**Background**

Sailors steer and trim by the wind at the top of the mast, clear of sails and rigging. We need a wired masthead wind sensor: a vane for direction and turning cups for speed, feeding the boat's instruments. It is fitted from a bosun's chair and then left alone for years. We expect to sell 3,000 a year.

**Goals**

- Read direction all round, and speed from 2 to 55 m/s.
- At 30 degrees of heel in 2 m/s of wind, heel may shift the vane by no more than 5 degrees.
- Carry the sensing axis at least 270 mm ahead of the middle of the mounting, with no moving part less than 65 mm above the mounting face.
- Let the installer fit vane and cups aloft with one small tool, without setting the zero again.
- Factory cost at most 45 euros, without tooling.

**Constraints**

- Overall at most 530 mm long and 280 mm high, and at most 250 g, all without the lead.
- Mounts on a flat masthead plate of 75 x 65 mm with screws up to M6, or along a 25 mm (one-inch) rail with half-inch hose clamps.
- Connects through the standard 1 m lead: four cores, 5 mm jacket, moulded socket with a 15.5 mm coupling nut on its free end. The lead must stand a 30 N tug.
- Runs on 10 to 15 V DC, at most 40 mA, and sends NMEA 0183 sentences.
- IP66, in salt spray and full sun, from -35 to +65 °C. No oiling or other upkeep.

The designer's answer:

**What the brief comes down to**

At 55 m/s the wind's pressure is 0.5 x 1.225 x 55² = 1,850 Pa. The free arm (240 x 12.7 mm, drag coefficient 1.2) takes 6.8 N halfway out; head and cups take roughly 3 N each. As one sideways force at the head that is about 10 N; I design for 12 N.

At 2 m/s the pressure is only 2.45 Pa. Friction therefore decides the spindles, and storms decide the structure.

**1. One vertical axis, vane above and cups below**

Two spindles side by side at one height would need 129 + 64 = 193 mm between them for the vane's tail and the cups to pass, plus a second housing. On one axis, a single head holds both spindles and one board between them. The shafts are separate, so neither turns the other.

**2. A straight arm at 20 degrees**

The head stands 310 mm ahead of the foot's middle. The cups reach 65 mm below its seam and the fin 109 mm above.

- At 10 degrees the cups would pass only 21 mm above the mounting face.
- At 30 degrees the fin would exceed 280 mm, even with the head drawn back to 270 mm.
- At 20 degrees the cups clear by 75 mm and the top is at 250 mm.

The arm is 12.7 mm aluminium 6063-T6 tube with a 1.2 mm wall. At the foot's mouth the moment is 12 N x 292 mm = 3.5 N m; over a section modulus of 114 mm³ that gives 31 MPa. Stainless tube of this size would weigh 115 g instead of 39 g and put the sensor over 250 g. Carbon-fibre tube would save some 16 g that the limit does not ask for, and would use up more of the 45 euros.

**3. Cups that start at 2 m/s and survive 55**

Three 29.5 mm cups run 49.5 mm from the axis. With drag coefficients of 1.42 for the hollow and 0.38 for the back, the starting torque is 1.04 x 2.45 Pa x 683 mm² x 49.5 mm = 0.086 mN m. At 55 m/s the cup centres move at about a third of the wind's speed, which gives 3,500 rpm and an outward pull of 13 N per cup.

A one-piece rotor would need three side cores in a wide mould. I mould one cup with its spoke, use it three times and key the T-shaped tails into a hub. A cap welded underneath shuts them in. All are UV-stabilised polycarbonate.

**4. No rubbing seal**

A lip pressing with only 0.5 N, at a friction of 0.3 on a 1.5 mm radius, costs 0.22 mN m, more than twice the starting torque. Labyrinths do the work instead:

- The vane's dome overlaps a neck of the head by 3.7 mm, and an inner shroud overlaps the bearing tower by 5 mm.
- The cup hub's collar rises 2 mm inside the head's skirt.
- Each shaft then passes two shielded bearings.

The four bearings are full ceramic, 3 x 8 x 4 mm, and run dry, so there is no grease to stiffen or steel to rust. Their centres are 11 mm apart for the vane and 27 mm for the cups.

Everything else is closed: an O-ring squeezed 22 percent at the seam, a bush on the lead, and a rubber plug below each case screw. The head breathes through a membrane over a 1.5 mm hole. Heating it dry is no option: at 10 V the 40 mA limit leaves about 0.07 W.

**5. A vane that ignores heel**

The fin has about 30 cm², and its lift acts some 80 mm behind the axis. Five degrees off a 2 m/s wind, it returns with about 0.1 mN m. A complete vane of about 40 g, heeled 30 degrees, makes the same torque with its centre of mass 0.5 mm off, so that is the limit. A 13.7 g brass nose weight balances the tail. Three ribs and a hollow shifted 0.3 mm balance the set screw and its nut.

**6. Reading without contact**

A magnet on the vane shaft turns 3 mm above the board's top, over an angle encoder. Four magnets on the cup shaft, poles alternating, pass a Hall latch below. By symmetry their fields cancel on the axis and leave the encoder alone. The board's chips and the holes for the lead's cores are not drawn; the model ends the cores at the board's underside.

Dusty air can get past the labyrinths and bearing shields, so the board carries the dust rating itself. It is cast in epoxy, 2 mm deep above and 1.5 mm below. That leaves 3 - 2 = 1 mm to the magnet above and 2.9 - 1.5 = 1.4 mm to those below, or 1.05 mm when the cup shaft rises through its 0.35 mm of play. Chips may stand 1.5 mm high above and 1.1 mm below, which keeps at least 0.4 mm of epoxy over them. The lead's cores pass up through the board in their insulation and are soldered on its top, so no bare metal is left where they enter.

**7. Fitting aloft**

Each hub has a D-bore, so it goes on one way. The bore alone lets it turn about 5 degrees either way when centred and up to 9 when pushed aside, so the vane's zero rests on the set screw. An M3 set screw with a 1.5 mm key enters a closed notch in the shaft. Even if it loses its preload, its tip keeps the hub on.

**8. A foot for plate and rail**

The foot is PA6-GF30, 66.5 x 57 mm. Four 7.5 x 11 mm slots take the screws. Three bulkheads carry the arm and sit on the rail; two tunnels pass the hose clamps. Two screws close a slit on the arm, and an M3 screw in a hole of the arm stops it from rolling or pulling out. At the other end a peg in the head does the same.

**Making 3,000 a year**

- Shells, vane and magnet carrier: injection-moulded ASA for sunlight, with draft. Each shell forms both seats of its bearing pair in one piece.
- Cups, hub, cap: injection-moulded polycarbonate; the cap has ridges for ultrasonic welding.
- Foot: moulded, cored from below; arm seat, lead hole and thread are cut in a jig.
- Arm: stock tube, sawn with two parallel mitres, drilled, anodised.
- Shafts: stainless 316, with grooves for standard clips.
- Nose weight and magnet barrel: turned brass, plated.
- Bush: moulded EPDM.
- Board: FR4, populated, programmed, then cast in epoxy in a silicone mould that leaves a window over the solder pads.
- Bought: bearings, magnets, clips, O-ring, plugs, vent, fasteners, lead.

**Assembly**

1. Stick in the vent and bond the bearings into the shells.
2. Fit each shaft's inner clip. Add barrel and direction magnet to the vane shaft, and the carrier with its magnets to the cup shaft. Pass the shafts through their bearings and fit the outer clips. Fit the O-ring.
3. Thread the lead's bare end up through foot, arm and lower shell; its coupling nut cannot pass the tube. Fix the arm in the foot.
4. Draw the bush into the wall and tighten its tie. Push the cores up through the board, solder them on its top, fill the window over the joints with thick epoxy and let it set.
5. Close the head on the arm, peg in hole. Drive the case screws, press in the plugs, then drive the socket screws.
6. Press the nose weight into the vane and slide in its nut; put the cups and the other nut into the hub, then weld the cap. Fit vane and rotor, and store the zero.

**Check against the brief**

- Direction all round: vane and rotor turn without stops, with at least 0.6 mm to fixed parts away from the bearings; the reading is to be tested.
- Reading from 2 m/s: to be tested; 0.086 mN m is available.
- Reading to 55 m/s: to be tested; the arm sees 31 MPa.
- Heel: to be tested; the nominal balance is well inside 0.5 mm.
- Axis ahead, moving parts above the face: met, 310 and 75 mm against at least 270 and 65.
- One tool: met, a 1.5 mm key drives both set screws. Zero: not shown. The D-bore's play is 5 to 9 degrees either way, and only the screw's flat tip squares the hub. The bore must fit closer, or the tip's hold be worked out; how closely the zero returns is then to be tested.
- Length, height: met, 472 and 250 mm of the 530 and 280 allowed.
- Mass: estimated at 230 g, to be weighed.
- Plate and screws: met, 66.5 x 57 mm on 75 x 65, M6 in 7.5 mm slots.
- Rail and clamps: not met. They fit, but the foot does not yet bear a tight clamp; grip to be tested.
- Lead: fits; the 30 N tug is to be tested.
- Supply: 0.33 W is 33 mA at 10 V, the worst case, within 40 mA; to be measured with the NMEA 0183 output.
- IP66: to be tested, for dust on the cast board and not on the head. Labyrinths and bearing shields are not airtight, and the test for the first 6 draws dusty air inward; at least 0.4 mm of epoxy keeps it from the chips. Dust can still reach the bearings. The buyer has yet to say whether a dust rating on the board alone will do; if not, the shaft passages must change. Water, salt, sun, temperature: to be tested.
- Upkeep: none planned; bearing life to be tested.
- Cost: not costed. Stock tube, one cup mould, one bearing size and a moulded head serve it.

Also open before release:

- The slim spokes yield at a knock of about 20 N on a cup. The brief names no such load, so the buyer must be asked; if more is wanted, the spokes must be thicker.
- At 3,500 rpm I estimate 19 MPa at the local peaks in a spoke, too much for endless running. Whether polycarbonate bears it through years of storms isn't shown: creep and fatigue have to be worked out, and the spoke's root thickened if they ask for it.
- The lead is anchored only in the head and leaves the foot through a plain countersunk hole, where it can chafe. That exit needs a grommet or a well-rounded mouth, which the model lacks.

**Clamped foot: still to be drawn**

A hose clamp pulled to 500 N may put some 78 MPa locally into the foot, too much for damp nylon over years, and a cracked foot could drop the sensor from the masthead. The foot must be thickened where the clamps bear, until it carries 500 N for years; even then, the fitting instructions must tell the installer to pull the clamps snug, not fully tight.

The thickness is to be worked out, and the model that follows does not have it yet. This holds up release and adds weight, for which 20 g are left.

design.py (build123d, millimetres) builds the pieces and their assembly, and ends with product, the parts list, where each made piece names the folder of its shop programs. Its other words: bodies: what moves as one, the first standing still; joins: how the copies of a body hold; joints: a tree, each at 0 in the pose drawn; holds_by: the pair that keeps a setting, or hand, or load; flexible: thin and springy; cables: drawn only; order: each copy with the way it comes from, and how far; show: about six seconds of the product at work; stands: false if it is held, hung or bolted down; mounted: what a wall, door or bench holds; in_place: wound, tied or threaded where it sits; yearly: how many are made in a year; spec: the ratings, loads, sizes and flows of such a product; tolerances: datums, sizes and fits that matter, by piece. Part 1 of 2:

FILE: design.py
"""Masthead wind sensor: a vane above and three cups below an egg-shaped head, on an arm and a foot."""

from math import cos, radians, sin, sqrt, tan

from build123d import *


DRAFT, BLEND = 1, 1

# Arm: half-inch tube, both ends mitred upright
ARM_D, ARM_ANGLE = 12.7, 20
ARM_WALL = 1.2
ARM_GAP = 1.5  # at each end; water leaves by the low one
SLOPE = tan(radians(ARM_ANGLE))
ALONG, ACROSS = Vector(1, 0, SLOPE).normalized(), Vector(-SLOPE, 0, 1).normalized()

# Head; its pieces have their origin on the axis, level with the seam
HEAD_X, HEAD_Z = 310, 140.5
HEAD_R, WALL, SEAM_GAP = 27.3, 2.2, 0.3
DECK_R, DECK_Z, UPPER_ARC = 24.3, 22.5, 90
SKIRT_R, SKIRT_Z, LOWER_ARC = 18, -35, 73
NECK_R, NECK_Z, FLOOR_Z = 19, 27.5, -32  # labyrinths
LAP_R, LAP_PLAY, LEDGE_Z, LIP_Z = 24.85, 0.15, 8.5, 10.5  # lap joint
MOUTH_R, MOUTH_Z, LEAD_IN = 25.35, 6.5, 1.4  # the lap's mouth clears the O-ring until that has passed the arm's seat
RING_D, RING_CORD, GLAND_W, LIP_T = 47, 1.5, 1.15, 1  # O-ring and its gland
POST_R, POST_D, POST_ANGLES = 12.5, 6.8, (0, 110, 240)  # uneven, so that the board fits one way
SPIGOT_PLAY, SPIGOT_H = 0.15, 1.4  # on the lower posts, in the board's holes
WELL_D, WELL_Z, CASE_SCREW_L = 6, -6, 25
BUNG_D, BUNG_TIP, BUNG_L, BUNG_SUNK = 7.5, 6, 8, 1  # a rubber plug, drawn unsqueezed, seals each well under its screw
VENT_HOLE, VENT_R, VENT_ANGLE = 1.5, 14.5, 300  # in the floor, over the cup hub's collar, which screens it from the hub's drains
VENT_D, VENT_ACTIVE, VENT_T, VENT_TAPE = 7, 3, 0.3, 0.1  # the membrane that covers it inside, on a ring of adhesive

# Socket: split with the shells along the arm's axis, which meets the seam at KINK_X
KINK_X, SOCKET_D, SOCKET_L = -23, 20.5, 30
BOSS_X, BOSS_Y, BOSS_W, BOSS_H = (-44, -31.5), 12, 9, {1: 5.5, -1: 7.5}
WEB_Y, WEB_STEP = 13.5, 1.3
HEAD_SEAT, NUT_SEAT, SOCKET_SCREW_L = 3.7, -3.4, 10
PEG_D, PEG_H, PEG_X = 4, 1.5, -39  # keeps the head upright
BUSH_X, BUSH_HOLE, BUSH_L = -26, 7.5, 4.3  # the wall that the lead passes
BUSH_D, BEAD_D, FLANGE_D, FLANGE_T = 7.8, 8.6, 11, 1.5  # the flange lies inside, so that a pull on the lead seats it
SLEEVE_D, SLEEVE_L, TIE_BORE = 7, 4.5, 6.6  # a cable tie squeezes the bush's sleeve on to the lead
TIE_W, TIE_T, TIE_HEAD = 2.5, 1, (5, 4.7, 3.6)
BUSH_Z = (BUSH_X - KINK_X) * SLOPE

# Spindles: 693 bearings on 3 mm shafts, DIN 6799 clips
SHAFT_D, FLAT_Y, HUB_BORE, SHAFT_CHAMFER = 2.99, -1, 3.1, 0.3  # the shafts slide through the bearings
BEARING_BORE, BEARING_D, BEARING_W, BALL_D = 3, 8, 4, 1.6
TOWER_D, TOWER_BORE = 11.6, 6.8
SEAT_PLAY, SEAT_BAND = 0.08, 0.045  # the outer rings slip in, and are bonded with a flexible epoxy
CLIP_D, CLIP_GROOVE, CLIP_T, GROOVE_W, END_PLAY = 6, 2.3, 0.6, 0.7, 0.35
VANE_TOWER, VANE_SHAFT = (22, 37), (15, 48)
CUP_TOWER, CUP_SHAFT = (-34, -3), (-43, 4.5)
NOTCH_Y, NOTCH_W = -0.5, 3.5  # in each shaft's flat: the set screw's tip keeps the hub on
SQUARE_W, SQUARE_T, SQUARE_Y = 5.5, 1.8, -4  # DIN 562 M3 nut of a set screw, and the wall that it bears on
NUT_BLOCK_W, NUT_BACK = 8.6, 2.5

# Board and magnets
BOARD_D, BOARD_T, BOARD_TOP, BOARD_HOLE = 43, 1.6, 9, 5
BOARD_Z = BOARD_TOP - BOARD_T
PAD_X, PAD_PITCH = -17.5, 3.7
RESIN_D, RESIN_ABOVE, RESIN_BELOW = 44, 2, 1.5  # cast round the board; it clears the magnets on both sides
MAGNET_D, MAGNET_H, MAGNET_Z = 6, 2.5, 12
BARREL_D, BARREL_L, BARREL_BORE, BARREL_POCKET = 7.5, 8.5, 2.97, 6.1
POLE_D, POLE_H, POLE_R, POLES = 3, 2, 6, 4
CARRIER_D, CARRIER_T, CARRIER_Z, BOND_PLAY = 16.8, 3.2, -1.5, 0.16

# Vane
VANE_TURN = 3
DOME = [(23.3, 23.8), (20.3, 31.5), (15.2, 41), (8.8, 48), (0, 51)]
DOME_WALL, DOME_SHIFT = 2.1, 0.3  # the hollow lies toward the set screw, to balance it
BALLAST_T, BALLAST_ANGLES = 1.3, (60, 90, 120)  # ribs opposite the set screw
SHROUD_R, SHROUD_T, SHROUD_Z = 6.9, 1.1, 32  # hangs over the top bearing as a second labyrinth
BOOM_Z, BOOM_D, BOOM_END = 40.5, 4.8, 98
FIN_T, FIN_ROUND, FIN_TOP = 2, 0.7, 109
FIN_ROOT, FIN_WAIST, FIN_FRONT, FIN_BACK = 19, (66.5, 69), 96.5, 131
NOSE_D, NOSE_X, CAP_L = 13.5, -38, 13
SHANK_D, SHANK_L, SHANK_GRIP = 8.5, 7.5, 0.1  # knurled
TRIM_D, TRIM_L = 5.5, 13.8  # drilled until the weight balances the tail
VANE_SCREW_Z, VANE_SCREW_L = 41.5, 14
VANE_HUB_Z, HUB_D, RIB_W = 38, 7.5, 5.6

# Cup rotor: three cup arms keyed into a hub from below, and a cap welded under them
ROTOR_TURN, CUP_ANGLES = 198.5, (90, 210, 330)
CUP_D, CUP_WALL, CUP_R, CUP_Z = 29.5, 1.2, 49.5, -50.5
BOWL_R, BOWL_Z, BOWL_ARC, CAP_R, CAP_Z, CAP_H = 17.3, -36, 25, 11.3, -43, 3
SPOKE_W, SPOKE_ROOT_W, SPOKE_T, SPOKE_DROOP = 4.5, 6.5, 3.3, 22
KNEE_R, ROOT_BLEND, CUP_BLEND = 10, 1.5, 2.5
ROOT_W, ROOT_START, ROOT_R = 7, 12, 19
KEY_R, KEY_W, KEY_L, KEY_NECK, KEY_H = 7, 6.4, 2.3, 3.6, 5  # T-shaped tail of a cup arm
KEY_PLAY, KEY_WALL = 0.1, 1.2  # its keyway is blind, and backs it in the weld
GATE_ROOM = 0.6  # behind the tail, for what is left of its gate
COLLAR_R, COLLAR_T, COLLAR_Z = 14.8, 1.8, -33  # labyrinth
CAP_PEG_D, CAP_PEG_H, CAP_PEGS = 5.4, 1, [(-6.7, 3.9), (6.7, 3.9)]
HUB_FLOOR, DRAIN_D = 2, 3.6  # two of the hub's hollows drain through the pegs, the third through the key's hole
ROTOR_SCREW_Z, ROTOR_SCREW_L = -40, 5  # short and near the axis, for balance
BALLAST_Y = 7.5  # the hub is filled beyond this, to balance its set screw and nut
DIRECTOR_R, DIRECTOR_W, DIRECTOR_H = (8, 10), 0.7, 0.3  # two ridges on the cap that melt in the ultrasonic weld

# Foot
FOOT_L, FOOT_W, BASE_W, BASE_T, COVE_H, COVE_R = 66.5, 20, 44, 3.5, 14.5, 12
FOOT_ROOF, FOOT_ROUND, SLIT_W, SLIT_ROUND = 14.5, 2, 2.5, 1
FOOT_WALL, END_WALL = 2.5, 3
CLAMP_X, CLAMP_RISE = (-16.5, 16.5), 10
CLAMP_SEAT, CLAMP_SCREW_L = 7, 16
LOCK_X, LOCK_Y, LOCK_BOSS_D, LOCK_HOLE = -8, 15, 7, 3.1  # an M3 screw in the far flank reaches into a hole of the arm
LEAD_HOLE, LEAD_SINK = 6, 7.5  # in the rear wall
SEAT_DRILL = (40, -23)  # the arm's seat is drilled from here to there along its axis
LUG_X, LUG_Y, LUG_W, LUG_H, LUG_ROUND = 23, 28.5, 12.5, 7.5, 4.5
SLOT_Y, SLOT_W, SLOT_L = 20, 7.5, 11  # for M6 screws or smaller
STRAP_X, STRAP_W, STRAP_H = 8.7, 14.5, 3  # for half-inch hose clamps
STRAP_TAPER = 4  # flange and post thicken inward along the tunnels
BULKHEAD_X = (-17.2, 0, 17.2)  # they carry the arm, and tie the flanks together on each side of a strap
RAIL_D, SADDLE_H = 25.4, 4.5  # for a one-inch rail
ARCH_R, ARCH_H = 18, 10

# Lead and its socket
LEAD_D, CORE_D = 5, 1
PLUG_AT, PLUG_TURN = (69, 59), -27
PLUG_L, PLUG_D, NUT_D, NUT_L = 37, 8.8, 15.5, 13

ARM_Z = HEAD_Z - (HEAD_X + KINK_X) * SLOPE  # the arm's axis over the middle of the foot
ARM_START, ARM_END = -FOOT_L / 2 + END_WALL + 0.6 + ARM_GAP, HEAD_X + BUSH_X - ARM_GAP
EXIT = Pos(-FOOT_L / 2, 0, ARM_Z + ARM_START * SLOPE) * Rot(0, 90, 0)
LOCK = Pos(LOCK_X, LOCK_Y, ARM_Z + LOCK_X * SLOPE) * Rot(-90, 0, 0)
FLANGE_X = BUSH_X + BUSH_L
TIE_X = FLANGE_X + FLANGE_T + TIE_HEAD[1] / 2
JACKET_X = FLANGE_X + FLANGE_T + SLEEVE_L + 0.5
ARM_L = (ARM_END - ARM_START) / ALONG.X
PEG_AT, LOCK_AT = ((x - ARM_START) / ALONG.X for x in (HEAD_X + PEG_X, LOCK_X))
SOCKET_SPLIT, SOCKET_AXIS = Plane((KINK_X, 0, 0), ALONG, ACROSS), Plane((KINK_X, 0, 0), (0, 1, 0), -ALONG)
FOOT_TOP, FOOT_AXIS = Plane((0, 0, ARM_Z + FOOT_ROOF), ALONG, ACROSS), Plane((0, 0, ARM_Z), (0, 1, 0), ALONG)
POSTS = [(POST_R * cos(radians(a)), POST_R * sin(radians(a))) for a in POST_ANGLES]
VENT = Rot(0, 0, VENT_ANGLE) * Pos(VENT_R, 0)
BOSSES = [(x, side * BOSS_Y, (x - KINK_X) * SLOPE) for x in BOSS_X for side in (-1, 1)]
CLAMPS = [(x, ARM_Z + x * SLOPE + CLAMP_RISE) for x in CLAMP_X]
CUP_RIM, SPOKE_R = Plane((CUP_R, -SPOKE_W / 2 - 0.2, CUP_Z), (0, 0, 1), (0, 1, 0)), ROOT_R - 0.2
UP = (Align.CENTER, Align.CENTER, Align.MIN)
NOSE_AXIS = Pos(0, 0, BOOM_Z) * Rot(0, -90, 0)
SIDEWAYS, DOWN = Rot(90, 0, 0), Rot(180, 0, 0)


def lean(height, degrees=DRAFT):
    return abs(height) * tan(radians(degrees))


def turned(*outline):
    """A body of revolution about z, from corners (r, z), or (r, z, radius) if they are rounded."""
    with BuildPart() as body:
        with BuildSketch(Plane.XZ) as section:
            Polygon(*[corner[:2] for corner in outline], align=None)
            for r, z, radius in (corner for corner in outline if len(corner) == 3):
                fillet(section.vertices().sort_by_distance((r, z))[0], radius)
        revolve()
    return body.part


def pin(d, start, end, draft=0.6):
    """A round pin on z that is d across at its end and widens toward its start."""
    return turned((0, start), (d / 2 + lean(end - start, draft), start), (d / 2, end), (0, end))


def d_bar(d, start, end, flat):
    with BuildPart() as bar:
        with BuildSketch(Plane.XY.offset(start)):
            with BuildLine():
                chord = Line(*[(side * sqrt((d / 2) ** 2 - flat ** 2), flat) for side in (-1, 1)])
                ThreePointArc(chord @ 1, (0, d / 2), chord @ 0)
            make_face()
        extrude(amount=end - start)
    return bar.part


def beyond_seam(side, gap=SEAM_GAP / 2, reach=90):
    """All that lies above (1) or below (-1) the seam of the head."""
    with BuildPart() as space:
        with BuildSketch(Plane.XZ), Locations((0, side * gap)):
            Polygon((KINK_X - reach, -reach * SLOPE), (KINK_X, 0), (reach, 0), (reach, side * reach), (KINK_X - reach, side * reach), align=None)
        extrude(amount=reach, both=True)
    return space.part


def socket_bosses(side):
    """Two screw bosses and the web between them, on each flank of the socket."""
    keep = Keep.BOTTOM if side > 0 else Keep.TOP
    top = SOCKET_SPLIT.offset(side * BOSS_H[side] * ALONG.X)
    level = lambda x: Plane((x, 0, (x - KINK_X) * SLOPE - side * 4))
    with BuildPart() as web:
        with BuildSketch(level(sum(BOSS_X) / 2)):
            Rectangle(BOSS_X[1] - BOSS_X[0], 2 * WEB_Y)
        extrude(amount=side * 20, taper=DRAFT)
        split(bisect_by=top.offset(-side * WEB_STEP), keep=keep)
    with BuildPart() as socket:
        for x in BOSS_X:
            with BuildSketch(level(x)):
                SlotCenterToCenter(2 * BOSS_Y, BOSS_W, rotation=90)
            extrude(amount=side * 20, taper=DRAFT)
        split(bisect_by=top, keep=keep)
        fillet(socket.faces().filter_by(top).edges(), 0.5)
        add(web.part)
    return socket.part


def shell_outside(side):
    """The egg and the socket that blends into it, above (1) or below (-1) the seam."""
    with BuildPart() as half:
        with BuildSketch(Plane.XZ):
            with BuildLine():
                RadiusArc((HEAD_R, 0), (DECK_R, DECK_Z), -UPPER_ARC)
                RadiusArc((HEAD_R, 0), (SKIRT_R, SKIRT_Z), LOWER_ARC)
                Polyline((DECK_R, DECK_Z), (0, DECK_Z), (0, SKIRT_Z), (SKIRT_R, SKIRT_Z))
            make_face()
        revolve()
        add(arm_seat(SOCKET_D, -8, SOCKET_L))
        fillet(half.edges().filter_by(GeomType.BSPLINE), BLEND)
        add(socket_bosses(side))
        add(beyond_seam(side), mode=Mode.INTERSECT)
    return half.part


def arm_seat(d, start, end):
    return SOCKET_AXIS * pin(d, start, end, 0)


def bush_hole(start=-1):
    return Pos(BUSH_X, 0, BUSH_Z) * Rot(0, 90, 0) * pin(BUSH_HOLE, start, BUSH_L + 2.5)


def bearing_bore(tower):
    """Two straight bearing seats with lead-ins, back to back."""
    (low, high), middle = tower, sum(tower) / 2
    seat, free = (BEARING_D + SEAT_PLAY) / 2, TOWER_BORE / 2
    half = lambda end, way: [(0, end), (seat + 0.2, end), (seat, end + way * 0.4), (seat, end + way * BEARING_W), (free, end + way * BEARING_W)]
    return turned(*half(low, 1), (free - lean(middle - low - BEARING_W), middle), *half(high, -1)[::-1])


def make_upper_shell():
    tower, ceiling, gland_top = TOWER_D / 2, NECK_Z - WALL, LIP_Z + 0.2
    lead_in = (MOUTH_R + lean(MOUTH_Z + 8), -8), (MOUTH_R, MOUTH_Z), (LAP_R + 0.03, MOUTH_Z + LEAD_IN)  # for the O-ring
    with BuildPart() as room:
        add(turned((0, -8), *lead_in, (LAP_R, gland_top), (LAP_R - 0.9, gland_top), (DECK_R - 1.9, DECK_Z - WALL, 1), (NECK_R - 1.9, DECK_Z - WALL, 1),
                   (NECK_R - 2, ceiling, 0.6), (tower + 0.1, ceiling, 0.8), (tower, VANE_TOWER[0]), (0, VANE_TOWER[0])))
        with Locations(*POSTS):
            add(pin(POST_D, NECK_Z, BOARD_TOP), mode=Mode.SUBTRACT)
    with BuildPart() as shell:
        add(shell_outside(1))
        add(turned((0, DECK_Z - 1), (NECK_R + 0.12, DECK_Z - 1), (NECK_R, NECK_Z, 1), (tower + 0.2, NECK_Z, 1), (tower, VANE_TOWER[1]), (0, VANE_TOWER[1])))
        add(room.part, mode=Mode.SUBTRACT)
        add(arm_seat(ARM_D, -2, SOCKET_L + 1), mode=Mode.SUBTRACT)
        with Locations(SOCKET_SPLIT), Locations(((PEG_X - KINK_X) / ALONG.X, 0, ARM_D / 2)):
            add(pin(PEG_D - 2 * lean(PEG_H, ARM_ANGLE + 3), 0.6, -PEG_H, ARM_ANGLE + 3))
        add(bearing_bore(VANE_TOWER), mode=Mode.SUBTRACT)
        with Locations(*POSTS):
            add([pin(2.1, BOARD_TOP, ceiling - 0.5), pin(3.1, BOARD_TOP, BOARD_TOP + 1)], mode=Mode.SUBTRACT)
        with Locations(*BOSSES):
            add(pin(3.4, -3, HEAD_SEAT), mode=Mode.SUBTRACT)
            add(pin(6, 12, HEAD_SEAT), mode=Mode.SUBTRACT)
    return shell.part


def make_lower_shell():
    tower, floor, lip = TOWER_D / 2, FLOOR_Z + WALL, LAP_R - GLAND_W
    inner, lap, mouth, skirt = lip - LIP_T, LAP_R - LAP_PLAY, MOUTH_R - LAP_PLAY, SKIRT_R - 1.6
    spigot, spigot_top = (BOARD_HOLE - SPIGOT_PLAY) / 2, BOARD_Z + SPIGOT_H
    with BuildPart() as room:
        with BuildSketch(Plane.XZ):
            with BuildLine():
                RadiusArc((inner - 0.3, -16), (SKIRT_R + 0.4, floor), LOWER_ARC)
                Polyline((SKIRT_R + 0.4, floor), (tower + 0.3, floor), (tower, CUP_TOWER[1]), (0, CUP_TOWER[1]), (0, LIP_Z + 1), (inner, LIP_Z + 1), (inner - 0.3, -16))
            make_face()
        revolve()
        with Locations(*POSTS):
            add(pin(WELL_D + 2.9, FLOOR_Z, WELL_Z + WALL), mode=Mode.SUBTRACT)
            add(pin(POST_D, WELL_Z, BOARD_Z), mode=Mode.SUBTRACT)
            add(turned((0, BOARD_Z), (spigot, BOARD_Z), (spigot, spigot_top - 0.5), (spigot - 0.35, spigot_top), (0, spigot_top)), mode=Mode.SUBTRACT)
        with BuildSketch(Plane.XY.offset(FLOOR_Z)):
            for angle in POST_ANGLES:
                Rectangle(HEAD_R, 1.7, rotation=angle, align=(Align.MIN, Align.CENTER))
        extrude(amount=20, taper=0.6, mode=Mode.SUBTRACT)
        with BuildSketch(Plane.XY.offset(FLOOR_Z)), Locations((FLANGE_X + lean(BUSH_Z - FLOOR_Z, 0.6), 0)):  # a flat for the bush's flange
            Rectangle(10, HEAD_R, align=(Align.MAX, Align.CENTER))
        extrude(amount=BUSH_Z + FLANGE_D / 2 + 0.5 - FLOOR_Z, taper=0.6, mode=Mode.SUBTRACT)
    bush_face = Plane((BUSH_X, 0, BUSH_Z), z_dir=(1, 0, -lean(1, 0.6)))
    with BuildPart() as shell:
        add(shell_outside(-1))
        add(turned((0, SKIRT_Z), (skirt, SKIRT_Z), (skirt - 0.1, FLOOR_Z), (tower + 0.1, FLOOR_Z, 0.6), (tower, CUP_TOWER[0]), (0, CUP_TOWER[0])), mode=Mode.SUBTRACT)
        add(arm_seat(ARM_D, 0, SOCKET_L + 1).split(bush_face, Keep.BOTTOM), mode=Mode.SUBTRACT)
        add(turned((0, -3), (mouth + 0.1, -3), (mouth, MOUTH_Z - 0.5), (lap, LEDGE_Z - 1), (lap - 0.02, LEDGE_Z), (lip + 0.02, LEDGE_Z), (lip - 0.02, LIP_Z), (0, LIP_Z)))
        add(arm_seat(ARM_D - 0.4, -3, 9).split(bush_face, Keep.TOP))  # carries the cable bush
        add(room.part, mode=Mode.SUBTRACT)
        add([bush_hole(), bearing_bore(CUP_TOWER)], mode=Mode.SUBTRACT)
        with Locations(*POSTS):
            add(pin(WELL_D, FLOOR_Z, WELL_Z), mode=Mode.SUBTRACT)
            add(pin(3.1, WELL_Z, BOARD_TOP), mode=Mode.SUBTRACT)
        add(VENT * pin(VENT_HOLE, floor, FLOOR_Z), mode=Mode.SUBTRACT)
        with Locations(*BOSSES):
            add(pin(3.4, 3, NUT_SEAT), mode=Mode.SUBTRACT)
        for x, y, z in BOSSES:  # pockets for M3 nuts
            with BuildSketch(Plane((x, y, z + NUT_SEAT))):
                RegularPolygon(5.6 / 2, 6, major_radius=False, rotation=30)
            extrude(amount=-8, taper=-0.6, mode=Mode.SUBTRACT)
    return shell.part


def dome(inset=0):
    (rim, base), crown = DOME[0], DOME[-1][1]
    points = [(r * (1 - inset / rim), base + (z - base) * (1 - inset / (crown - base))) for r, z in DOME]
    with BuildPart() as body:
        with BuildSketch(Plane.XZ):
            with BuildLine():
                Spline(*points, tangents=((-0.33, 1), (-1, 0)))
                Polyline(points[-1], (0, base), points[0])
            make_face()
        revolve()
    return body.part


def screw_hole(z, reach=HEAD_R):
    """The way of a set screw and its key, from outside to the nut."""
    return Pos(0, 0, z) * SIDEWAYS * pin(3.2, reach, -SQUARE_Y)


def shaft_seat(z, low, high):
    """A hub's D-bore, and the slots, open below, for the square nut and the tip of the set screw at height z."""
    with BuildPart() as seat:
        add(d_bar(HUB_BORE, low, high, FLAT_Y - 0.1))
        for width, depth in ((SQUARE_W + 0.1, SQUARE_T + 0.1), (3.2, NOTCH_Y - SQUARE_Y)):
            with BuildSketch(Plane.XY.offset(z + width / 2)), Locations((0, SQUARE_Y)):
                Rectangle(width, depth, align=(Align.CENTER, Align.MIN))
            extrude(amount=low - z - width / 2, taper=-0.6)
    return seat.part


def nut_block(start, end, length=NUT_BACK - SQUARE_Y):
    """The walls round a square nut; they grow from the hub's shell at height end."""
    with BuildPart() as block:
        with BuildSketch(Plane.XY.offset(start)):
            Rectangle(NUT_BLOCK_W, length, align=(Align.CENTER, Align.MAX))
        extrude(amount=end - start, taper=-0.6)
    return block.part

def dome_room():
    """The hollow of the vane, less its hub, shroud and ribs."""
    crown, half, outer = DOME[-1][1], RIB_W / 2, SHROUD_R + SHROUD_T
    rib, draft = half + lean(crown - VANE_SCREW_Z), lean(crown - SHROUD_Z, 0.6)
    with BuildPart() as room:
        add(Pos(0, -DOME_SHIFT) * Rot(0, 0, -90) * dome(DOME_WALL))
        add(turned((SHROUD_R, SHROUD_Z), (outer, SHROUD_Z), (outer + draft, crown), (SHROUD_R - draft, crown)), mode=Mode.SUBTRACT)
        add([pin(HUB_D, crown, VANE_HUB_Z, DRAFT), nut_block(VANE_HUB_Z, crown, SHROUD_R + 0.2)], mode=Mode.SUBTRACT)
        with BuildSketch(Plane.XZ.offset(SHROUD_R)):
            with BuildLine():
                ThreePointArc((-half, VANE_SCREW_Z), (0, VANE_SCREW_Z - half), (half, VANE_SCREW_Z))
                Polyline((half, VANE_SCREW_Z), (rib, crown), (-rib, crown), (-half, VANE_SCREW_Z))
            make_face()
        extrude(amount=HEAD_R, mode=Mode.SUBTRACT)
        with BuildSketch(Plane.XY.offset(SHROUD_Z)), Locations(*[Rot(0, 0, a) * Pos(outer - 0.5, 0) for a in BALLAST_ANGLES]):
            Rectangle(HEAD_R, BALLAST_T, align=(Align.MIN, Align.CENTER))
        extrude(amount=crown - SHROUD_Z, taper=-0.6, mode=Mode.SUBTRACT)
    return room.part


def nose_bore():
    """The weight's seat, and the hollow behind it as far as the dome."""
    mouth, seat = -NOSE_X, (SHANK_D - SHANK_GRIP) / 2
    return NOSE_AXIS * turned((0, mouth), (seat, mouth), (seat, mouth - SHANK_L), (seat - 0.3, 0), (0, 0)) - dome()


def make_vane():
    crown, fin_base = DOME[-1][1], BOOM_Z + BOOM_D / 2 - 0.7
    with BuildPart() as vane:
        add(dome())
        Cylinder(DOME[0][0] - 0.2, 2 * crown, align=UP, mode=Mode.INTERSECT)  # blunts the rim
        add(NOSE_AXIS * pin(NOSE_D, 0, -NOSE_X, 0.3))
        fillet([e for e in vane.edges().filter_by(GeomType.BSPLINE) if e.center().X < 0], BLEND)
        add(nose_bore(), mode=Mode.SUBTRACT)
        with BuildSketch(Plane.YZ), Locations((0, BOOM_Z)):
            Circle(BOOM_D / 2)
        extrude(amount=BOOM_END)
        fillet(vane.edges().sort_by(Axis.X)[-1], 1)
        with BuildSketch(Plane.XZ) as fin:
            with BuildLine():
                ThreePointArc((FIN_ROOT, fin_base), FIN_WAIST, (FIN_FRONT, FIN_TOP))
                Polyline((FIN_FRONT, FIN_TOP), (FIN_BACK, FIN_TOP), (BOOM_END - 1.2, fin_base), (FIN_ROOT, fin_base))
            make_face()
            fillet(fin.vertices().sort_by_distance((FIN_FRONT, FIN_TOP))[0], 10)
            fillet(fin.vertices().sort_by(Axis.X)[-1], 3)
        blade = extrude(amount=FIN_T / 2, both=True, mode=Mode.PRIVATE)
        add(blade.fillet(FIN_ROUND, [e for e in blade.edges() - blade.edges().filter_by(Axis.Y) if e.center().Z > fin_base + 1]))
        add(dome_room(), mode=Mode.SUBTRACT)
        add([shaft_seat(VANE_SCREW_Z, VANE_HUB_Z, VANE_SHAFT[1]), screw_hole(VANE_SCREW_Z)], mode=Mode.SUBTRACT)
    return vane.part


def make_nose_weight():
    shank, cap = SHANK_D / 2, NOSE_D / 2
    with BuildPart() as weight:
        with BuildSketch(Plane.XZ):
            with BuildLine():
                tip = CenterArc((0, CAP_L - cap), cap, 0, 90)
                Polyline(tip @ 0, (cap, 0), (shank, 0), (shank, 1 - SHANK_L), (shank - 0.4, -SHANK_L), (TRIM_D / 2, -SHANK_L),
                         (TRIM_D / 2, TRIM_L - SHANK_L), (0, TRIM_L - SHANK_L + 0.3 * TRIM_D), tip @ 1)
            make_face()
        revolve()
    return weight.part


def cup_root(play=0):
    """The block and T-shaped tail by which a cup arm sits in the hub, along x; with play, their keyway."""
    steps = (KEY_R, KEY_R + KEY_L, KEY_W, KEY_H), (KEY_R - (GATE_ROOM if play else 0), ROOT_START + 1, KEY_NECK, KEY_H), (ROOT_START, ROOT_R, ROOT_W, BOWL_Z - CAP_Z)
    with BuildPart() as root:
        for start, end, width, height in steps:
            with BuildSketch(Plane.XY.offset(CAP_Z)), Locations(((start + end) / 2, 0)):
                Rectangle(end - start + 2 * play, width + 2 * play)
            extrude(amount=height, taper=0.6)
    return root.part


def spoke():
    """It droops and narrows from the root block to the cup, and is blended into the block above and below."""
    start, end = ROOT_R - 3, CUP_R - CUP_D / 2 + 4
    tip, shoulder = CAP_Z - lean(end - SPOKE_R, SPOKE_DROOP), CAP_Z + SPOKE_T
    with BuildPart() as bar:
        with BuildSketch(Plane.XZ) as side:
            Polygon((start, CAP_Z), (SPOKE_R, CAP_Z), (end, tip), (end, tip + SPOKE_T), (SPOKE_R, shoulder), (SPOKE_R, BOWL_Z - 1), (start, BOWL_Z - 1), align=None)
            for z, radius in ((CAP_Z, KNEE_R), (shoulder, ROOT_BLEND)):
                fillet(side.vertices().sort_by_distance((SPOKE_R, z))[0], radius)
        extrude(amount=ROOT_W, both=True)
        with BuildSketch(Plane.XY.offset(tip)):
            root, neck = SPOKE_ROOT_W / 2, SPOKE_W / 2 - 0.2
            Polygon((start, -root), (SPOKE_R + 1, -root), (end, -neck), (end, neck), (SPOKE_R + 1, root), (start, root), align=None)
        extrude(amount=BOWL_Z - tip, taper=DRAFT, mode=Mode.INTERSECT)
    return bar.part


def make_cup():
    """A cup on its spoke, along x; it opens toward -y."""
    with BuildPart() as cup:
        add(spoke())
        with Locations(CUP_RIM):
            Sphere(CUP_D / 2, 0, 90, align=None)
            Sphere(CUP_D / 2 - CUP_WALL, mode=Mode.SUBTRACT)
        joint = [e for e in cup.edges().filter_by(GeomType.CIRCLE) if e.center().X > 2 * ROOT_START and e.length < 2 * SPOKE_W]
        fillet([max(joint, key=lambda e: e.center().Y), max(joint, key=lambda e: e.center().Z)], CUP_BLEND)
        add(cup_root())
        with Locations(((ROOT_START + ROOT_R) / 2, 0)):  # cored out
            add(pin(ROOT_W - 3.4, CAP_Z - 1, BOWL_Z - 2, DRAFT), mode=Mode.SUBTRACT)
    return cup.part


def hub_room():
    """The three hollows in the top of the cup hub, between its keyways."""
    inner, floor = COLLAR_R - COLLAR_T, CAP_Z + HUB_FLOOR
    with BuildPart() as room:
        add(turned((0, floor), (inner - 3, floor, 1), (inner - 0.1, floor + 2, 1), (inner, COLLAR_Z), (0, COLLAR_Z)))
        with BuildSketch(Plane.XY.offset(BOWL_Z)):
            for angle in CUP_ANGLES:
                Rectangle(BOWL_R, KEY_W + 2 * (KEY_PLAY + KEY_WALL), rotation=angle, align=(Align.MIN, Align.CENTER))
            with Locations((0, BALLAST_Y)):
                Rectangle(2 * COLLAR_R, COLLAR_R, align=(Align.CENTER, Align.MIN))
        extrude(amount=CAP_Z - BOWL_Z, taper=-0.6, mode=Mode.SUBTRACT)
        add(nut_block(BOWL_Z, CAP_Z), mode=Mode.SUBTRACT)
    return room.part


def make_cup_hub():
    with BuildPart() as hub:
        with BuildSketch(Plane.XZ):
            with BuildLine():
                RadiusArc((BOWL_R, BOWL_Z), (CAP_R, CAP_Z), BOWL_ARC)
                Polyline((CAP_R, CAP_Z), (0, CAP_Z), (0, COLLAR_Z), (COLLAR_R, COLLAR_Z), (COLLAR_R + 0.1, BOWL_Z), (BOWL_R, BOWL_Z))
            make_face()
        revolve()
        add([hub_room(), shaft_seat(ROTOR_SCREW_Z, CAP_Z, BOWL_Z), screw_hole(ROTOR_SCREW_Z)], mode=Mode.SUBTRACT)
        with Locations(*[Rot(0, 0, a) for a in CUP_ANGLES]):
            add(cup_root(KEY_PLAY), mode=Mode.SUBTRACT)
        with Locations(*CAP_PEGS):
            add(pin(CAP_PEG_D + 0.15, CAP_Z, CAP_Z + CAP_PEG_H + 0.1), mode=Mode.SUBTRACT)
            add(pin(DRAIN_D, BOWL_Z, CAP_Z), mode=Mode.SUBTRACT)
    return hub.part


def make_hub_cap():
    rim, face = CAP_R - 0.5, -DIRECTOR_H
    with BuildPart() as cap:
        with BuildSketch(Plane.XZ):
            with BuildLine():
                crown = TangentArc((0, -CAP_H), (rim - 0.1, face - 0.8), tangent=(1, 0))
                Polyline(crown @ 1, (rim, face), (0, face), crown @ 0)
            make_face()
        revolve()
        add([turned((r - DIRECTOR_W / 2, face), (r + DIRECTOR_W / 2, face), (r + 0.08, 0), (r - 0.08, 0)) for r in DIRECTOR_R])
        with Locations(*CAP_PEGS):
            add(pin(CAP_PEG_D - 0.05, face, face + CAP_PEG_H))
            add(pin(DRAIN_D, HUB_FLOOR, -CAP_H), mode=Mode.SUBTRACT)
    return cap.part


def grooves(tower):
    """Lower flanks of a shaft's two clip grooves; the upper clip carries the shaft."""
    return tower[0] - END_PLAY - CLIP_T, tower[1] - (GROOVE_W - CLIP_T)


def notch(z):
    return z - NOTCH_W / 2, z + NOTCH_W / 2, NOTCH_Y


VANE_FLATS = [(VANE_HUB_Z, VANE_SHAFT[1], FLAT_Y), notch(VANE_SCREW_Z)]
CUP_FLATS = [(CUP_SHAFT[0], BOWL_Z, FLAT_Y), notch(ROTOR_SCREW_Z), (CARRIER_Z, CUP_SHAFT[1], FLAT_Y)]


def shaft(ends, tower, flats):
    with BuildPart() as rod:
        add(pin(SHAFT_D, *ends, 0))
        chamfer(rod.edges().filter_by(GeomType.CIRCLE), SHAFT_CHAMFER)
        for z in grooves(tower):
            with BuildSketch(Plane.XY.offset(z)):
                Circle(SHAFT_D)
                Circle(CLIP_GROOVE / 2, mode=Mode.SUBTRACT)
            extrude(amount=GROOVE_W, mode=Mode.SUBTRACT)
        for start, end, y in flats:
            with Locations((0, y, start)):
                Box(SHAFT_D, SHAFT_D, end - start, align=(Align.CENTER, Align.MAX, Align.MIN), mode=Mode.SUBTRACT)
    return rod.part


def make_vane_shaft():
    return shaft(VANE_SHAFT, VANE_TOWER, VANE_FLATS)


def make_cup_shaft():
    return shaft(CUP_SHAFT, CUP_TOWER, CUP_FLATS)


def make_barrel():
    with BuildPart() as barrel:
        Cylinder(BARREL_D / 2, BARREL_L, align=UP)
        Cylinder(BARREL_BORE / 2, BARREL_L, align=UP, mode=Mode.SUBTRACT)
        Cylinder(BARREL_POCKET / 2, MAGNET_H, align=UP, mode=Mode.SUBTRACT)
    return barrel.part


def make_carrier():
    top = CUP_SHAFT[1] - CARRIER_Z
    with BuildPart() as carrier:
        add(pin(CARRIER_D, top, top - CARRIER_T, DRAFT))
        add(pin(HUB_D, top - CARRIER_T, 0, DRAFT))
        add(d_bar(SHAFT_D + BOND_PLAY, 0, top, FLAT_Y - BOND_PLAY / 2), mode=Mode.SUBTRACT)
        with PolarLocations(POLE_R, POLES):
            add(pin(POLE_D + BOND_PLAY, top, top - POLE_H, 0), mode=Mode.SUBTRACT)
    return carrier.part


def make_board():
    with BuildPart() as board:
        with BuildSketch():
            Circle(BOARD_D / 2)
            with Locations(*POSTS):
                Circle(BOARD_HOLE / 2, mode=Mode.SUBTRACT)
        extrude(amount=BOARD_T)
    return board.part


def make_resin():
    """Cast round the board; it leaves room for the posts, and for the lead's cores, which enter from below."""
    height = RESIN_BELOW + BOARD_T + RESIN_ABOVE
    with BuildPart() as resin:
        with Locations((0, 0, -RESIN_BELOW)):
            Cylinder(RESIN_D / 2, height, align=UP)
        with BuildSketch(Plane.XY.offset(-RESIN_BELOW)), Locations(*POSTS):
            Circle(POST_D / 2 + 0.4)
        extrude(amount=height, mode=Mode.SUBTRACT)
        with BuildSketch(Plane.XY.offset(-RESIN_BELOW)), Locations((PAD_X + 0.5, 0)):
            Rectangle(4, 4 * PAD_PITCH)
        extrude(amount=RESIN_BELOW + BOARD_T / 2, mode=Mode.SUBTRACT)
        Cylinder(BOARD_D / 2, BOARD_T, align=UP, mode=Mode.SUBTRACT)
    return resin.part


def make_bush():
    """Its tapered bead leads it into the hole, and springs out beyond the wall."""
    bore, shank, bead, neck = LEAD_D / 2 - 0.1, BUSH_D / 2, BEAD_D / 2, BUSH_L + 0.1
    sleeve, tail = SLEEVE_D / 2, -FLANGE_T - SLEEVE_L
    return turned((bore, tail), (sleeve, tail), (sleeve, -FLANGE_T), (FLANGE_D / 2, -FLANGE_T), (FLANGE_D / 2, 0), (shank, 0), (shank, neck),
                  (bead, neck), (bead, neck + 0.4), (bore + 0.9, neck + 2.2), (bore + 0.4, neck + 2.2), (bore, neck + 1))


def mitred(d, length):
    """A rod along x whose ends stand upright once it slopes like the arm."""
    with BuildPart() as rod:
        with BuildSketch(Plane.YZ.offset(-d)):
            Circle(d / 2)
        extrude(amount=length + 2 * d)
        for x, keep in ((0, Keep.TOP), (length, Keep.BOTTOM)):
            split(bisect_by=Plane((x, 0, 0), z_dir=(1, 0, -SLOPE)), keep=keep)
    return rod.part


def make_arm():
    with BuildPart() as arm:
        add(mitred(ARM_D, ARM_L))
        add(mitred(ARM_D - 2 * ARM_WALL, ARM_L), mode=Mode.SUBTRACT)
        for d, place in ((PEG_D, Pos(PEG_AT, 0)), (LOCK_HOLE, Pos(LOCK_AT, 0) * Rot(-90, 0, 0))):
            with Locations(place):
                Cylinder(d / 2, ARM_D, align=UP, mode=Mode.SUBTRACT)
    return arm.part


ARM_PLACE = Pos(ARM_START, 0, ARM_Z + ARM_START * SLOPE) * Rot(0, -ARM_ANGLE, 0)


def foot_wedge():
    """The foot's body with its flared base."""
    top = 70
    with BuildPart() as wedge:
        with BuildSketch(Plane.YZ):
            with BuildLine():
                toe = Polyline((0, 0), (BASE_W / 2, 0), (BASE_W / 2 - lean(BASE_T), BASE_T))
                cove = RadiusArc(toe @ 1, (FOOT_W / 2 + 0.4, COVE_H), COVE_R)
                Polyline(cove @ 1, (FOOT_W / 2 + 0.4 - lean(top - COVE_H, 0.6), top), (0, top), (0, 0))
            make_face()
            mirror(about=Plane.YZ)
        extrude(amount=FOOT_L, both=True)
        with BuildSketch(Plane.XZ):
            Trapezoid(FOOT_L, top, 90 - 0.6, align=(Align.CENTER, Align.MIN))
        extrude(amount=BASE_W, both=True, mode=Mode.INTERSECT)
        split(bisect_by=FOOT_TOP, keep=Keep.BOTTOM)
        faces = wedge.faces()
        rim = faces.sort_by(Axis.X)[0].edges() + faces.sort_by(Axis.X)[-1].edges() + faces.sort_by(Axis.Z)[-1].edges()
        fillet([e for e in rim if e.center().Z > 0.1], FOOT_ROUND)
    return wedge.part


def foot_room():
    """The hollow under the foot, with its bulkheads, and a boss at each clamp screw."""
    top = 70
    with BuildPart() as room:
        with BuildSketch():
            Rectangle(FOOT_L - 2 * END_WALL, FOOT_W + 1 - 2 * FOOT_WALL)
        extrude(amount=top, taper=DRAFT)
        split(bisect_by=FOOT_TOP.offset(-FOOT_WALL), keep=Keep.BOTTOM)
        fillet([e for e in room.edges() if e.center().Z > 1], 0.8)
        with BuildSketch(), GridLocations(2 * LUG_X, 0, 2, 1):
            RectangleRounded(LUG_W - FOOT_WALL, 2 * SLOT_Y - SLOT_L - 4, 1.5)
        extrude(amount=LUG_H - FOOT_WALL, taper=DRAFT)
        with BuildSketch(Plane.XZ):
            with Locations(*[(x, 0) for x in BULKHEAD_X]):
                Trapezoid(FOOT_WALL + 2 * lean(top, 0.6), top, 90 + 0.6, align=(Align.CENTER, Align.MIN))
            with Locations(*CLAMPS):
                Circle(3.5)
                Trapezoid(7, 10, 90 + DRAFT, align=(Align.CENTER, Align.MIN))
        extrude(amount=BASE_W, both=True, mode=Mode.SUBTRACT)
    return room.part


def foot_saddle():
    """The seat of a rail across the bulkheads, and an arch in each end wall."""
    with BuildPart() as saddle:
        with Locations((0, 0, SADDLE_H - RAIL_D / 2)):
            Cylinder(RAIL_D / 2, 2 * FOOT_L, rotation=(0, 90, 0))
        for side in (-1, 1):
            with BuildSketch(Plane((side * (FOOT_L / 2 - END_WALL - 0.8), 0, ARCH_H - ARCH_R), (0, 1, 0), (side, 0, -lean(1)))):
                Circle(ARCH_R)
            extrude(amount=2 * END_WALL)
    return saddle.part


def foot_slit():
    roof = FOOT_ROOF * ALONG.X
    with BuildPart() as slit:
        with BuildSketch(FOOT_AXIS) as section:
            Trapezoid(SLIT_W - 0.3, 20, 90 + DRAFT, align=(Align.CENTER, Align.MIN))
            with Locations((0, roof)):
                Rectangle(FOOT_W / 2, 7, align=(Align.CENTER, Align.MIN))
            fillet(section.vertices().sort_by_distance((0, roof))[:2], SLIT_ROUND)
        extrude(amount=FOOT_L, both=True)
    return slit.part


def foot_windows(side):
    """The strap tunnels and screw holes of the near (-1) or far (1) flank."""
    face, reach = FOOT_W / 2, BASE_W
    if side < 0:
        outline = (1.2, 0), (1.2, face - 2), (2.1, face - 2), (2.15, face - 1), (2.9, face - 1), (3.4, face - 0.4), (3.8, reach)
    else:
        outline = (1.55, 0), (1.65, CLAMP_SEAT), (3, CLAMP_SEAT), (3.4, reach)
    with BuildPart() as windows:
        for end in (-1, 1):
            for y in (face / 2, reach):
                steep, slight = ((BASE_W / 2 - y) * lean(1, degrees) for degrees in (STRAP_TAPER, 0.6))
                shift, height = (steep - slight) / 2, STRAP_H - steep - slight
                with BuildSketch(Plane.XZ.offset(-side * y)), Locations((end * (STRAP_X + shift), BASE_T + STRAP_H / 2 + shift)):
                    RectangleRounded(STRAP_W - steep - slight, height, 0.4 * height)
            loft()
        with Locations(*[Pos(x, 0, z) * Rot(-90 * side, 0, 0) for x, z in CLAMPS]):
            add(turned((0, 0), *outline, (0, reach)))
        if side > 0:
            add(LOCK * pin(2.1, reach - LOCK_Y, ARM_D / 2 - LOCK_Y))
    return windows.solids()


def foot_moulding():
    with BuildPart() as foot:
        add(foot_wedge())
        with BuildSketch(), GridLocations(2 * LUG_X, 0, 2, 1):
            RectangleRounded(LUG_W, 2 * LUG_Y, LUG_ROUND)
        lugs = extrude(amount=LUG_H, taper=DRAFT, mode=Mode.PRIVATE)
        add(lugs.fillet(0.8, lugs.edges().group_by(Axis.Z)[-1]))
        with BuildSketch(), GridLocations(2 * LUG_X, 2 * SLOT_Y, 2, 2):
            RectangleRounded(SLOT_W, SLOT_L, 2.5)
        extrude(amount=LUG_H + 2, taper=-DRAFT, mode=Mode.SUBTRACT)
        add(LOCK * pin(LOCK_BOSS_D, FOOT_W / 2 - LOCK_Y - 1, 0, 3))
        add([foot_room(), foot_saddle(), foot_slit(), *foot_windows(-1), *foot_windows(1)], mode=Mode.SUBTRACT)
    return foot.part


def make_foot():
    with BuildPart() as foot:
        add(foot_moulding())
        add(FOOT_AXIS * pin(ARM_D, *SEAT_DRILL, 0), mode=Mode.SUBTRACT)
        add(LOCK * pin(3, 0, -LOCK_Y, 0), mode=Mode.SUBTRACT)  # tapped M3
        add(EXIT * turned((0, 0), (LEAD_SINK / 2, 0), (LEAD_HOLE / 2, (LEAD_SINK - LEAD_HOLE) / 2), (LEAD_HOLE / 2, 2 * END_WALL), (0, 2 * END_WALL)), mode=Mode.SUBTRACT)
    return foot.part


# Bought parts


def ball_row(d):
    """A bearing's balls as one ring."""
    return Pos(0, 0, BEARING_W / 2) * Torus((BEARING_BORE + BEARING_D) / 4, d / 2)


def make_inner_ring():
    ring = turned((BEARING_BORE / 2, 0), (2.25, 0), (2.25, BEARING_W), (BEARING_BORE / 2, BEARING_W))
    return ring - ball_row(BALL_D + 0.06)


def make_outer_ring():
    out = BEARING_D / 2
    ring = turned((3.3, 0), (out, 0), (out, BEARING_W), (3.3, BEARING_W), (3.3, BEARING_W - 0.3), (2.3, BEARING_W - 0.3), (2.3, 0.3), (3.3, 0.3))
    return ring + ball_row(BALL_D)


def make_clip():
    with BuildPart() as clip:
        with BuildSketch():
            Circle(CLIP_D / 2)
            Circle(CLIP_GROOVE / 2, mode=Mode.SUBTRACT)
            Rectangle(CLIP_D, 1.94, align=(Align.MIN, Align.CENTER), mode=Mode.SUBTRACT)
        extrude(amount=CLIP_T)
    return clip.part

def make_tapping_screw(length):
    with BuildPart() as screw:
        add(turned((0, -length), (0.3, -length), (1.45, 2.3 - length), (1.45, 0), (2.75, 0), (2.75, 2.4, 1.3), (0, 2.4)))
        with BuildSketch(Plane.XY.offset(2.4)):
            for angle in (0, 90):
                Rectangle(2.9, 0.7, rotation=angle)
        extrude(amount=-1.4, mode=Mode.SUBTRACT)
    return screw.part


def key_socket(across, top, depth):
    with BuildPart() as socket:
        with BuildSketch(Plane.XY.offset(top)):
            RegularPolygon(across / 2, 6, major_radius=False)
        extrude(amount=-depth)
    return socket.part


def make_button_screw(length):
    with BuildPart() as screw:
        with BuildSketch(Plane.XZ):
            with BuildLine():
                head = RadiusArc((1.3, 1.65), (2.85, 0.35), 2.8)
                Polyline(head @ 1, (2.85, 0), (1.5, 0), (1.5, 0.35 - length), (1.15, -length), (0, -length), (0, 1.65), head @ 0)
            make_face()
        revolve()
        add(key_socket(2, 1.65, 1.1), mode=Mode.SUBTRACT)
    return screw.part

def make_set_screw(length):
    return turned((0, 0), (1.5, 0), (1.5, 0.5 - length), (1, -length), (0, -length)) - key_socket(1.5, 0, 2)


def make_square_nut():
    with BuildPart() as nut:
        Box(SQUARE_W, SQUARE_W, SQUARE_T, align=UP)
        Hole(1.5)
    return nut.part


def make_well_plug():
    return turned((0, 0), (BUNG_D / 2, 0), (BUNG_TIP / 2, BUNG_L), (0, BUNG_L))


def make_vent():
    """A membrane that passes air and vapour, and stops water, salt and dust; its adhesive ring lies on z = 0."""
    with BuildPart() as vent:
        Cylinder(VENT_D / 2, VENT_T, align=UP)
        Cylinder(VENT_ACTIVE / 2, VENT_TAPE, align=UP, mode=Mode.SUBTRACT)
    return vent.part


def make_tie():
    """Drawn tight round the y axis; the tail is cut off."""
    bundle, outer = TIE_BORE / 2, TIE_BORE / 2 + TIE_T
    with BuildPart() as tie:
        with BuildSketch(Plane.XZ):
            Circle(outer)
            Rectangle(outer, outer, align=(Align.MAX, Align.MAX))
            Circle(bundle, mode=Mode.SUBTRACT)
        extrude(amount=TIE_W / 2, both=True)
        with Locations((-bundle - TIE_T / 2, 0, -bundle)):
            Box(*TIE_HEAD, align=(Align.CENTER, Align.CENTER, Align.MAX))
    return tie.part


def make_nut():
    with BuildPart() as nut:
        with BuildSketch():
            RegularPolygon(5.5 / 2, 6, major_radius=False)
            Circle(1.5, mode=Mode.SUBTRACT)
        extrude(amount=2.4)
    return nut.part


def make_plug():
    """Moulded four-pole socket with its coupling nut."""
    body, nut, start = PLUG_D / 2, NUT_D / 2, PLUG_L - NUT_L
    with BuildPart() as plug:
        add(turned((0, 0), (3.2, 0), (3.4, 4), (body - 0.3, 4.5), (body, 12), (body, start), (nut - 2.2, start), (nut - 0.4, start + 3.5), (nut, PLUG_L - 0.6), (nut - 0.6, PLUG_L),
                   (5.6, PLUG_L), (5.6, PLUG_L - 6), (4.2, PLUG_L - 6), (4.2, PLUG_L + 0.5), (3.7, PLUG_L + 1), (0, PLUG_L + 1)))
        with Locations((0, 0, 2.3)):
            Torus(3.5, 1.3)
        with Locations((0, 0, 4.6)):
            Torus(body - 0.5, 0.6)
        with Locations(*[(0, 0, z) for z in (13, 15, 17)]):
            Torus(body + 0.1, 0.4, mode=Mode.SUBTRACT)
        with BuildSketch(Plane.XY.offset(start)), PolarLocations(nut + 2.3, 10):
            Circle(3)
        extrude(amount=NUT_L - 2.5, mode=Mode.SUBTRACT)
        with Locations((0, 0, PLUG_L + 1)), PolarLocations(2.1, 4, 45):
            Hole(0.7, 5)
    return plug.part


HEAD = Pos(HEAD_X, 0, HEAD_Z)
VANE, ROTOR = HEAD * Rot(0, 0, VANE_TURN), HEAD * Rot(0, 0, ROTOR_TURN)

if __name__ == "__main__":
    inner_ring, outer_ring, clip, square_nut, nut = make_inner_ring(), make_outer_ring(), make_clip(), make_square_nut(), make_nut()
    socket_screw, case_screw, clamp_screw = make_button_screw(SOCKET_SCREW_L), make_tapping_screw(CASE_SCREW_L), make_tapping_screw(CLAMP_SCREW_L)
    cup, pole = make_cup(), Cylinder(POLE_D / 2, POLE_H, align=UP)
    seats = [HEAD * Pos(0, 0, z) for low, high in (VANE_TOWER, CUP_TOWER) for z in (low, high - BEARING_W)]
    clips = [turn * Pos(0, 0, z) for turn, tower in ((VANE, VANE_TOWER), (ROTOR, CUP_TOWER)) for z in (grooves(tower)[0], tower[1])]
    hubs = [(VANE, VANE_SCREW_Z), (ROTOR, ROTOR_SCREW_Z)]
    assembly = Compound(children=[
        Location() * make_foot(),  # Foot-1
        ARM_PLACE * make_arm(),  # Arm-1
        *[Pos(x, CLAMP_SEAT, z) * Rot(-90, 0, 0) * clamp_screw for x, z in CLAMPS],  # Foot screw
        LOCK * socket_screw,  # Lock screw-1
        HEAD * make_lower_shell(),  # Lower shell-1
        HEAD * make_upper_shell(),  # Upper shell-1
        *[HEAD * Pos(x, y, z + HEAD_SEAT) * socket_screw for x, y, z in BOSSES],  # Socket screw
        *[HEAD * Pos(x, y, z + NUT_SEAT) * DOWN * Rot(0, 0, 30) * nut for x, y, z in BOSSES],  # Socket nut
        *[HEAD * Pos(x, y, WELL_Z) * DOWN * case_screw for x, y in POSTS],  # Case screw
        *[HEAD * Pos(x, y, FLOOR_Z + BUNG_SUNK) * make_well_plug() for x, y in POSTS],  # Well plug
        HEAD * Pos(0, 0, LEDGE_Z + 0.9) * Torus((RING_D + RING_CORD) / 2, RING_CORD / 2),  # O-ring-1
        HEAD * VENT * Pos(0, 0, FLOOR_Z + WALL) * make_vent(),  # Membrane vent-1
        HEAD * Pos(FLANGE_X, 0, BUSH_Z) * Rot(0, -90, 0) * make_bush(),  # Cable bush-1
        HEAD * Pos(TIE_X, 0, BUSH_Z) * Rot(0, 0, 90) * make_tie(),  # Cable tie-1
        HEAD * Pos(0, 0, BOARD_Z) * make_board(),  # Board-1
        HEAD * Pos(0, 0, BOARD_Z) * make_resin(),  # Board resin-1
        *[seat * outer_ring for seat in seats],  # Bearing outer ring
        *[seat * inner_ring for seat in seats],  # Bearing inner ring
        *[place * clip for place in clips],  # E-clip
        VANE * make_vane_shaft(),  # Vane shaft-1
        VANE * Pos(0, 0, MAGNET_Z) * make_barrel(),  # Magnet barrel-1
        VANE * Pos(0, 0, MAGNET_Z) * Cylinder(MAGNET_D / 2, MAGNET_H, align=UP),  # Direction magnet-1
        VANE * make_vane(),  # Vane-1
        VANE * NOSE_AXIS * Pos(0, 0, -NOSE_X) * make_nose_weight(),  # Nose weight-1
        ROTOR * make_cup_shaft(),  # Cup shaft-1
        ROTOR * Pos(0, 0, CARRIER_Z) * make_carrier(),  # Magnet carrier-1
        *[ROTOR * Pos(0, 0, CUP_SHAFT[1] - POLE_H) * place * pole for place in PolarLocations(POLE_R, POLES)],  # Speed magnet
        ROTOR * make_cup_hub(),  # Cup hub-1
        *[ROTOR * Rot(0, 0, a) * cup for a in CUP_ANGLES],  # Cup
        ROTOR * Pos(0, 0, CAP_Z) * make_hub_cap(),  # Hub cap-1
        *[turn * Pos(0, SQUARE_Y + SQUARE_T, z) * SIDEWAYS * square_nut for turn, z in hubs],  # Hub nut
        VANE * Pos(0, NOTCH_Y - VANE_SCREW_L, VANE_SCREW_Z) * SIDEWAYS * make_set_screw(VANE_SCREW_L),  # Vane set screw-1
        ROTOR * Pos(0, NOTCH_Y - ROTOR_SCREW_L, ROTOR_SCREW_Z) * SIDEWAYS * make_set_screw(ROTOR_SCREW_L),  # Rotor set screw-1
        Pos(*PLUG_AT, NUT_D / 2) * Rot(0, 0, PLUG_TURN) * Rot(0, 90, 0) * make_plug(),  # Lead socket-1
    ])


def copies(name, *numbers):
    return [f"{name}-{n}" for n in numbers]


def bearing(n):
    return [f"Bearing outer ring-{n}", f"Bearing inner ring-{n}"]


def lead_path():
    """From the bush down the arm, out of the foot and once round it to the socket."""
    down = list(-ALONG)
    inside = [([HEAD_X + JACKET_X, 0, HEAD_Z + BUSH_Z], [-1, 0, 0]), ([HEAD_X + BUSH_X - 2, 0, HEAD_Z + BUSH_Z], [-1, 0, 0])]
    inside += [([x, 0, ARM_Z + x * SLOPE], down) for x in (ARM_END - 10, ARM_START + 8)]
    inside += [([x, 0, EXIT.position.Z], [-1, 0, 0]) for x in (ARM_START - ARM_GAP, -FOOT_L / 2)]
    low = LEAD_D / 2
    loop = [([-50, 14, 15], [-0.1, 1, -0.5]), ([-28, 50, 7.8], [1, 0.8, -0.1]), ([22, 72, low], [1, 0, 0]), ([63, 52, low], [1, -1.1, 0]), ([82, 3, low], [0, -1, 0]),
            ([57, -53, low], [-1, -1, 0]), ([0, -79, low], [-1, 0, 0]), ([-57, -49, low], [-0.7, 1, 0]), ([-72, 0, low], [0, 1, 0]), ([-50, 55, low], [1, 0.8, 0]),
            ([15, 68, NUT_D / 2], [1, 0, 0]), ([*PLUG_AT, NUT_D / 2], [cos(radians(PLUG_TURN)), sin(radians(PLUG_TURN)), 0])]
    return [["frame", at, way] for at, way in inside + loop]


def core_path(k):
    """One core, from the end of the lead's jacket up into its hole in the board."""
    return [["frame", [HEAD_X + JACKET_X, 1.2 * (k - 1.5), HEAD_Z + BUSH_Z], [1, 0, 0]],
            ["frame", [HEAD_X + JACKET_X + 2, 2.5 * (k - 1.5), HEAD_Z + BUSH_Z + 4], [-0.6, 0, 1]],
            ["frame", [HEAD_X + PAD_X, PAD_PITCH * (k - 1.5), HEAD_Z + BOARD_Z], [0, 0, 1]]]


A4 = {"material": "stainless steel 316", "finish": "stainless steel"}
BEARING = {"bought": "ball bearing 693, 3 x 8 x 4, full ceramic, shielded", "material": "ceramic", "finish": "white plastic", "grams": 0.3}  # white zirconia, run dry
ABOVE, BELOW = [0, 0, 1], [0, 0, -1]
way = lambda turn, x, y: list(Vector(x, y, 0).rotate(Axis.Z, turn))

product = {
    "name": "Masthead wind sensor",
    "yearly": 3000,
    "pieces": {
        "Foot": {"folder": "foot", "material": "PA6-GF30", "finish": "black plastic"},
        "Arm": {"folder": "arm", "material": "aluminium 6063-T6", "finish": "black anodised"},
        "Upper shell": {"folder": "upper_shell", "material": "ASA", "finish": "black plastic"},
        "Lower shell": {"folder": "lower_shell", "material": "ASA", "finish": "black plastic"},
        "Vane": {"folder": "vane", "material": "ASA", "finish": "black plastic"},
        "Cup hub": {"folder": "cup_hub", "material": "PC", "finish": "black plastic"},
        "Cup": {"folder": "cup", "material": "PC", "finish": "black plastic"},  # all three in a UV-stabilised grade
        "Hub cap": {"folder": "hub_cap", "material": "PC", "finish": "black plastic"},
        "Nose weight": {"folder": "nose_weight", "material": "brass C360", "finish": "chrome"},
